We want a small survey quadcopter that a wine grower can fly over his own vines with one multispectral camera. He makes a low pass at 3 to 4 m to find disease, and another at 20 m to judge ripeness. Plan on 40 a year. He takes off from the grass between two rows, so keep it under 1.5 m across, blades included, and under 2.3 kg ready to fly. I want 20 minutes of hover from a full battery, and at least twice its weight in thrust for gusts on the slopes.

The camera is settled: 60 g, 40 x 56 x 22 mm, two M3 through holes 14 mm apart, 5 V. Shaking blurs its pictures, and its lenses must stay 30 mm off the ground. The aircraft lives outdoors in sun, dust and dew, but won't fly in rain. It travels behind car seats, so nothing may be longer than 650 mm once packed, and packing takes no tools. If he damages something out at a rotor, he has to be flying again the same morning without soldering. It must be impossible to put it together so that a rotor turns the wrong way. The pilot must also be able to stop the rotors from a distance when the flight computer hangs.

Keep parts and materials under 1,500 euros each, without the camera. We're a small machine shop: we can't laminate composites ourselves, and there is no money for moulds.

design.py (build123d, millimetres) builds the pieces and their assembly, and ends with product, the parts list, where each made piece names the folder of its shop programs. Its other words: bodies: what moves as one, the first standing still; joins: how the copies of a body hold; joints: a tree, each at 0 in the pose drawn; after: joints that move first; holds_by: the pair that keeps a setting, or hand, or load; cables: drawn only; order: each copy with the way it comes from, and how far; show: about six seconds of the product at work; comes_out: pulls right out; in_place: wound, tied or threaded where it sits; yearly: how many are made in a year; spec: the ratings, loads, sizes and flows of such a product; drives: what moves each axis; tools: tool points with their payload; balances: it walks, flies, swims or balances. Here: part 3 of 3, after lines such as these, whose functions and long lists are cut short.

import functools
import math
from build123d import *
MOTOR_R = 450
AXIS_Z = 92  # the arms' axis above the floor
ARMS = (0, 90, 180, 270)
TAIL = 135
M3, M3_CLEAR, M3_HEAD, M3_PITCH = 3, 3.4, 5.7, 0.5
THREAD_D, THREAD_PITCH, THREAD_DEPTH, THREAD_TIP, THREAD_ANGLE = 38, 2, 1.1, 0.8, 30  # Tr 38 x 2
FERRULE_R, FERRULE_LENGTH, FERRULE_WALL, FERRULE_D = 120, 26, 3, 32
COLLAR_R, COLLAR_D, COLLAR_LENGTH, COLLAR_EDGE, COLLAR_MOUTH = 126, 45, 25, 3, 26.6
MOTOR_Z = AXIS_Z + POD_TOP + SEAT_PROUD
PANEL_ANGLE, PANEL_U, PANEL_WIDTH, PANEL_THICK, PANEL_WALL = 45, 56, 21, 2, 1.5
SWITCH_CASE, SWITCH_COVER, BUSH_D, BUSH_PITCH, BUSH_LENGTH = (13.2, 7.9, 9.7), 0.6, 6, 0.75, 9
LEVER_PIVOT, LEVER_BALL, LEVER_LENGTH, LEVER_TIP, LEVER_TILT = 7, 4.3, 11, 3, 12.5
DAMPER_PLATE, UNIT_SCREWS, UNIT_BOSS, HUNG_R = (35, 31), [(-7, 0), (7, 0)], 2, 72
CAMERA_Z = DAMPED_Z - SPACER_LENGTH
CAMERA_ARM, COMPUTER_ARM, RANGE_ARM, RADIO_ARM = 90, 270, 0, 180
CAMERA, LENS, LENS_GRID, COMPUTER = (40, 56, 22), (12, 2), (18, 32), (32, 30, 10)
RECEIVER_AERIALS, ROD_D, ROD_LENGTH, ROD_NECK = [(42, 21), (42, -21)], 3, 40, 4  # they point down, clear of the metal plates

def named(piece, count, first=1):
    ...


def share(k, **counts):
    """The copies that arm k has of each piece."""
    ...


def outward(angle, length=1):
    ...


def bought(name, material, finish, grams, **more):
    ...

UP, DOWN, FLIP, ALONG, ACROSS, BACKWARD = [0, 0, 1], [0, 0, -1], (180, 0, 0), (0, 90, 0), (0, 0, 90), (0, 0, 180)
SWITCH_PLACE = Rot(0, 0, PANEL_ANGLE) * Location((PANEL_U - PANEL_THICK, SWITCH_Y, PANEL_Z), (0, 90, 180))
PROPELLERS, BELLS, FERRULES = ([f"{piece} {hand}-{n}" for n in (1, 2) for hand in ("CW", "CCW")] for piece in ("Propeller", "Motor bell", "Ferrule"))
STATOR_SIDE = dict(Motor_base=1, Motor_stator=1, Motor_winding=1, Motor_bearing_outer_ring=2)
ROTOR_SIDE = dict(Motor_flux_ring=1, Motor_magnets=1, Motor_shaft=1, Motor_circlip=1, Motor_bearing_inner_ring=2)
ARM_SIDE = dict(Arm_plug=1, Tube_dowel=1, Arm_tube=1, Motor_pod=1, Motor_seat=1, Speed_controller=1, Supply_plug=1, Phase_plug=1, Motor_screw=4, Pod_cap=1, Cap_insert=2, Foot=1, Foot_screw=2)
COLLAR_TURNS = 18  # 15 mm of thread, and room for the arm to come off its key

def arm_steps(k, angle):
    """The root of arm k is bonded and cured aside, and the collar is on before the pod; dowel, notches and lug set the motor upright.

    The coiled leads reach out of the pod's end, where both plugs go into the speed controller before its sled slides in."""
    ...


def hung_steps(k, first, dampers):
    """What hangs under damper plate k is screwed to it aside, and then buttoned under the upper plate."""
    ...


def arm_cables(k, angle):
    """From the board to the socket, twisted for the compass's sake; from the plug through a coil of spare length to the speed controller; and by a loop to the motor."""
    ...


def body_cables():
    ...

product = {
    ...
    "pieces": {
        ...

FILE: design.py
        "Propeller screw, thread lock": bought("flanged button head screw M3 x 6, ISO 7380-2, A2", "stainless steel 304", "stainless steel", 0.6,
                                               threads=[{"male": True, "d": M3, "pitch": M3_PITCH, "from": [0, 0, 0], "to": [0, 0, -6]}]),
    },
    "bodies": {
        "frame": ["Lower plate-1"],
        "switch": ["Switch lever-1"],
        **{f"collar {k + 1}": share(k, Collar=1, O_ring=1) for k in range(4)},
        **{f"arm {k + 1}": [FERRULES[k], *share(k, **ARM_SIDE, **STATOR_SIDE)] for k in range(4)},
        **{f"rotor {k + 1}": [PROPELLERS[k], BELLS[k], *share(k, Propeller_screw=1, **ROTOR_SIDE)] for k in range(4)},
    },
    "joins": [
        ["Canopy-1", "Belly shell-1", "snap"],  # it lifts off for each change of battery
        ["Battery socket-1", "Battery cradle-1", "glue"],
        ["Battery strap-1", "Battery-1", "tie"],  # hook and loop, closed round pack and cradle floor; its overlap is not drawn
        *[[f"Foam tape-{n}", other, "glue"] for n, pair in enumerate((("Satellite unit-1", "Upper plate-1"), ("Satellite unit-1", "Upper plate-1"), ("Control receiver-1", "Upper plate-1"),
                                                                      ("Telemetry radio-1", "Lower plate-1")), 1) for other in pair],
        *[[copy, "Upper plate-1", "glue"] for copy in named("Lift pad", 2)],
        *[[copy, "Lower plate-1", "snap"] for copy in named("Receiver aerial", 2)],
        ["Status lamp-1", "Battery cradle-1", "glue"],
        ["Camera plug-1", "Multispectral camera-1", "press"],
        *[[copy, "Battery cradle-1", "press"] for copy in named("Cradle insert", 8)],  # these and the caps' are knurled, and melted in
        *[[copy, "Lower plate-1", "press"] for copy in named("Board standoff", 4)],  # self-clinching; head and undercut are not drawn
        *[[copy, plate, "snap"] for plate, grommets in (("Lower plate-1", named("Grommet", 7)), ("Upper plate-1", ["Grommet-8"])) for copy in grommets],  # a strip pushed over the edge, drawn closed
        *[[copy, plate, "snap"] for n, piece in enumerate(("Camera damper", "Damper"), 1) for copy in named(piece, 4) for plate in ("Upper plate-1", f"Damper plate-{n}")],
        *[[copy, f"Pod cap-{k + 1}", "press"] for k in range(4) for copy in share(k, Cap_insert=2)],
        *[[f"{piece}-{n}", copy, how] for n, copy in enumerate(FERRULES, 1) for piece, how in (("Arm plug", "snap"), ("Tube dowel", "press"), ("Arm tube", "glue"))],
        *[[f"{a}-{n}", f"{b}-{n}", how] for n in range(1, 5) for a, b, how in (
            ("Key pin", "Arm socket", "press"), ("Arm receptacle", "Arm socket", "snap"), ("Motor pod", "Arm tube", "glue"), ("Motor seat", "Motor pod", "glue"),
            ("Speed controller", "Pod cap", "glue"), ("Supply plug", "Speed controller", "press"), ("Phase plug", "Speed controller", "press"))],
    ],
    "joints": [joint for n, a in enumerate(ARMS, 1) for joint in (
        {"name": f"collar {n}", "type": "screw", "on": "frame", "moves": f"collar {n}", "at": [*outward(a, COLLAR_R)[:2], AXIS_Z], "axis": outward(a), "pitch": THREAD_PITCH,
         "range": [0, 360 * COLLAR_TURNS], "comes_out": True, "holds_by": [f"O-ring-{n}", f"Arm tube-{n}"]},  # it leaves the thread after 7.5 turns, and then slides
        {"name": f"arm {n}", "type": "slide", "on": "frame", "moves": f"arm {n}", "at": [*outward(a, FERRULE_R)[:2], AXIS_Z], "axis": outward(a),
         "range": [0, FERRULE_LENGTH - 3], "after": {f"collar {n}": 360 * COLLAR_TURNS}, "comes_out": True},
        {"name": f"rotor {n}", "type": "hinge", "on": f"arm {n}", "moves": f"rotor {n}", "at": [*outward(a, MOTOR_R)[:2], MOTOR_Z], "axis": UP})] + [
        {"name": "switch", "type": "hinge", "on": "frame", "moves": "switch", "at": [round(v, 3) for v in (SWITCH_PLACE * Pos(0, 0, LEVER_PIVOT)).position], "axis": outward(PANEL_ANGLE - 90),
         "range": [0, 2 * LEVER_TILT], "holds_by": ["Switch lever-1", "Switch bush-1"]}],
    # Direct drive: 0.025 N m an ampere gives 0.25 N m at 10 A and 0.38 N m at 15 A; 4,500 rpm at full throttle.
    "drives": [{"joint": f"rotor {n}", "by": [f"Motor stator-{n}", f"Motor magnets-{n}"], "rated": 0.25, "peak": 0.38, "speed": 4500 * 6, "brake": False} for n in range(1, 5)],
    "tools": [{"on": "Multispectral camera-1", "at": [*outward(CAMERA_ARM, HUNG_R)[:2], CAMERA_Z - UNIT_BOSS - CAMERA[2] - LENS[1]], "payload_kg": 0.06}],
    "balances": True,  # it flies
    # Rails:
    #   14.8 V (16.8 full), 16 A in hover, 60 A at peak: battery, XT60, two 14 AWG leads, then three switching transistors and the shunts on the power board.
    #   5 V flight, 2 A: a converter of its own feeds the flight computer with its satellite unit and radios (0.6 A), throttle gate, buzzer and lamp.
    #   5 V payload, 2 A: a second converter feeds camera (0.6 A) and range sensor (0.1 A), so that a short there leaves the computer running.
    # Motors 1 to 4: a 20 A speed controller in each pod, three 20 AWG phase leads and a plug; it commutates from the induced voltage, so there is no encoder, and it brakes
    #   electrically. Each takes two twisted 18 AWG leads and a throttle pair from the power board, through its arm's plug and a plug of its own.
    # Flight computer: a 15-way loom of soft wire to the power board (5 V, current, voltage, four throttles, buzzer, lamp, camera trigger and exposure mark, range); leads of
    #   its own to satellite unit, telemetry radio and control receiver. Camera: a 4-way lead (5 V, trigger, exposure mark, ground); it keeps the pictures on its own card.
    #   Range sensor: a 3-way lead. Power switch, status lamp and the receiver's stop line: two leads each, in one 6-way plug.
    # Protection: the pack opens only on overcharge or a dead short, never on low charge: then the flight computer warns and lands. The charger reads its cells and
    #   thermistor at the balance socket. The power board has a surge diode and a coat of varnish, and each converter limits its current.
    #   Each motor feed leaves the board through a 20 A fuse that opens within 5 s at 40 A.
    # Throttle pairs and the looms of computer, satellite unit and radios are drawn as one lead each, without their plugs and the sleeves on soldered cups
    # Stop: the pilot arms and stops from a distance. The receiver's switch output works a gate on the power board that cuts all four throttles, whatever the computer does;
    #   it keeps its last state if the link is lost. The gate's inputs are pulled low while the computer starts.
    #   A watchdog on the board works the same gate when the control loop has sent no throttle message for 0.2 s, and holds it until the supply is switched off.
    #   It counts only from the first message, so that it doesn't trip while the computer starts.
    #   The power switch in the waist cuts the whole supply, so that arms and canopy are handled with the drives dead.
    "cables": [*body_cables(), *[cable for k, a in enumerate(ARMS) for cable in arm_cables(k, a)]],
    "order": [
        {"put": ["Lower plate-1"]},
        {"put": named("Board standoff", 4), "from": UP, "travel": 10},
        {"put": named("Grommet", 7), "from": UP, "travel": 10},
        {"put": named("Receiver aerial", 2), "from": UP, "travel": ROD_LENGTH + 5},
        *[step for k, a in enumerate(ARMS) for step in (
            {"group": f"socket {k + 1}", "steps": [{"put": share(k, Arm_socket=1)}, {"put": share(k, Key_pin=1), "from": outward(a), "travel": 40},
                                                   {"put": share(k, Arm_receptacle=1), "from": outward(a), "travel": 50}]},
            {"put": [f"@socket {k + 1}"], "from": UP, "travel": 20})],
        {"put": named("Socket screw, thread lock", 8, 9), "from": DOWN, "travel": 12},
        {"put": ["Range sensor-1", "Foam tape-4"], "from": UP, "travel": 45},
        {"put": ["Telemetry radio-1"], "from": UP, "travel": 45},
        {"put": named("Sensor screw, nylon patch", 2), "from": DOWN, "travel": 10},
        {"group": "cradle", "steps": [{"put": ["Battery cradle-1"]}, {"put": named("Cradle insert", 4), "from": UP, "travel": 10},
                                      {"put": named("Cradle insert", 4, 5), "from": DOWN, "travel": 10}, {"put": ["Battery socket-1", *named("Socket contact", 2)], "from": UP, "travel": 20},
                                      {"put": ["Switch bush-1", "Switch case-1", "Switch lever-1", *named("Switch terminal", 2)],  # lifted a little, for its lever to pass the hole
                                       "path": [outward(PANEL_ANGLE, -BUSH_LENGTH - 1), [0, 0, 1], outward(PANEL_ANGLE, -40), [0, 0, 30]]},
                                      {"put": ["Switch nut, thread lock-1"], "path": [outward(PANEL_ANGLE, BUSH_LENGTH), [0, 0, -1.5], outward(PANEL_ANGLE, 15)]},
                                      {"put": ["Status lamp-1"], "path": [outward(PANEL_ANGLE, -50), [0, 0, 30]]}]},
        {"put": ["@cradle"], "from": UP, "travel": 40},
        {"put": named("Cradle screw, thread lock", 4, 5), "from": DOWN, "travel": 10},
        {"group": "deck", "steps": [{"put": ["Upper plate-1"]}, {"put": ["Grommet-8", *named("Foam tape", 2), *named("Lift pad", 2)], "from": UP, "travel": 10},
                                    {"put": ["Satellite unit-1"], "from": UP, "travel": 10},
                                    {"put": ["Foam tape-3"], "from": DOWN, "travel": 10}, {"put": ["Control receiver-1"], "from": DOWN, "travel": 10},
                                    *hung_steps(0, named("Camera spacer", 2), "Camera damper"), *hung_steps(1, ["Flight computer-1"], "Damper")]},
        {"put": ["@deck"], "from": UP, "travel": 50},
        {"put": named("Socket screw, thread lock", 8) + named("Cradle screw, thread lock", 4), "from": UP, "travel": 12},
        {"put": ["Power board-1"], "from": DOWN, "travel": 10},
        {"put": named("Board screw, thread lock", 4), "from": DOWN, "travel": 10},

        {"put": ["Belly shell-1"], "from": DOWN, "travel": 70},
        {"put": named("Belly screw, thread lock", 4), "from": DOWN, "travel": 15},
        {"group": "camera", "steps": [{"put": ["Multispectral camera-1"]}, {"put": ["Camera plug-1"], "from": outward(CAMERA_ARM, -1), "travel": 10}]},
        {"put": ["@camera"], "from": DOWN, "travel": 30},
        {"put": named("Camera screw, nylon patch", 2), "from": DOWN, "travel": 35},
        {"put": ["Aerial socket-1"], "path": [outward(TAIL, -30), [0, 0, 30]]},
        {"put": ["Aerial nut, thread lock-1"], "from": outward(TAIL), "travel": 10},
        *[step for k, a in enumerate(ARMS) for step in arm_steps(k, a)],
        {"put": PROPELLERS, "from": UP, "travel": 15},
        {"put": named("Propeller screw, thread lock", 4), "from": UP, "travel": 12},
        {"put": ["Battery-1"], "from": UP, "travel": 45},
        {"put": ["Battery strap-1"], "in_place": "threaded"},
        {"put": ["Battery plug-1", *named("Plug contact", 2)], "from": UP, "travel": 30},
        {"put": ["Canopy-1"], "from": UP, "travel": 72},
        {"put": ["Aerial-1"], "from": outward(TAIL), "travel": 10},
    ],
    "show": [{"move": {"switch": 2 * LEVER_TILT}, "seconds": 0.4},
             *[{"move": {f"rotor {n}": (-cw, ccw)[1 - n % 2] for n in range(1, 5)}, "seconds": seconds, "steady": True}
               for cw, ccw, seconds in ((360, 360, 1.5), (1800, 1800, 2.5), (3600, 2880, 2))]],
    "spec": {
        "grams": 2200,
        "volts": 14.8, "watts": 242, "run_hours": 0.33, "use": "outdoor", "rpm": 2500,  # watts and rpm in hover, estimated
        "loads": [{"on": f"Motor base-{n}", "newtons": 17, "way": UP} for n in range(1, 5)],
    },
}
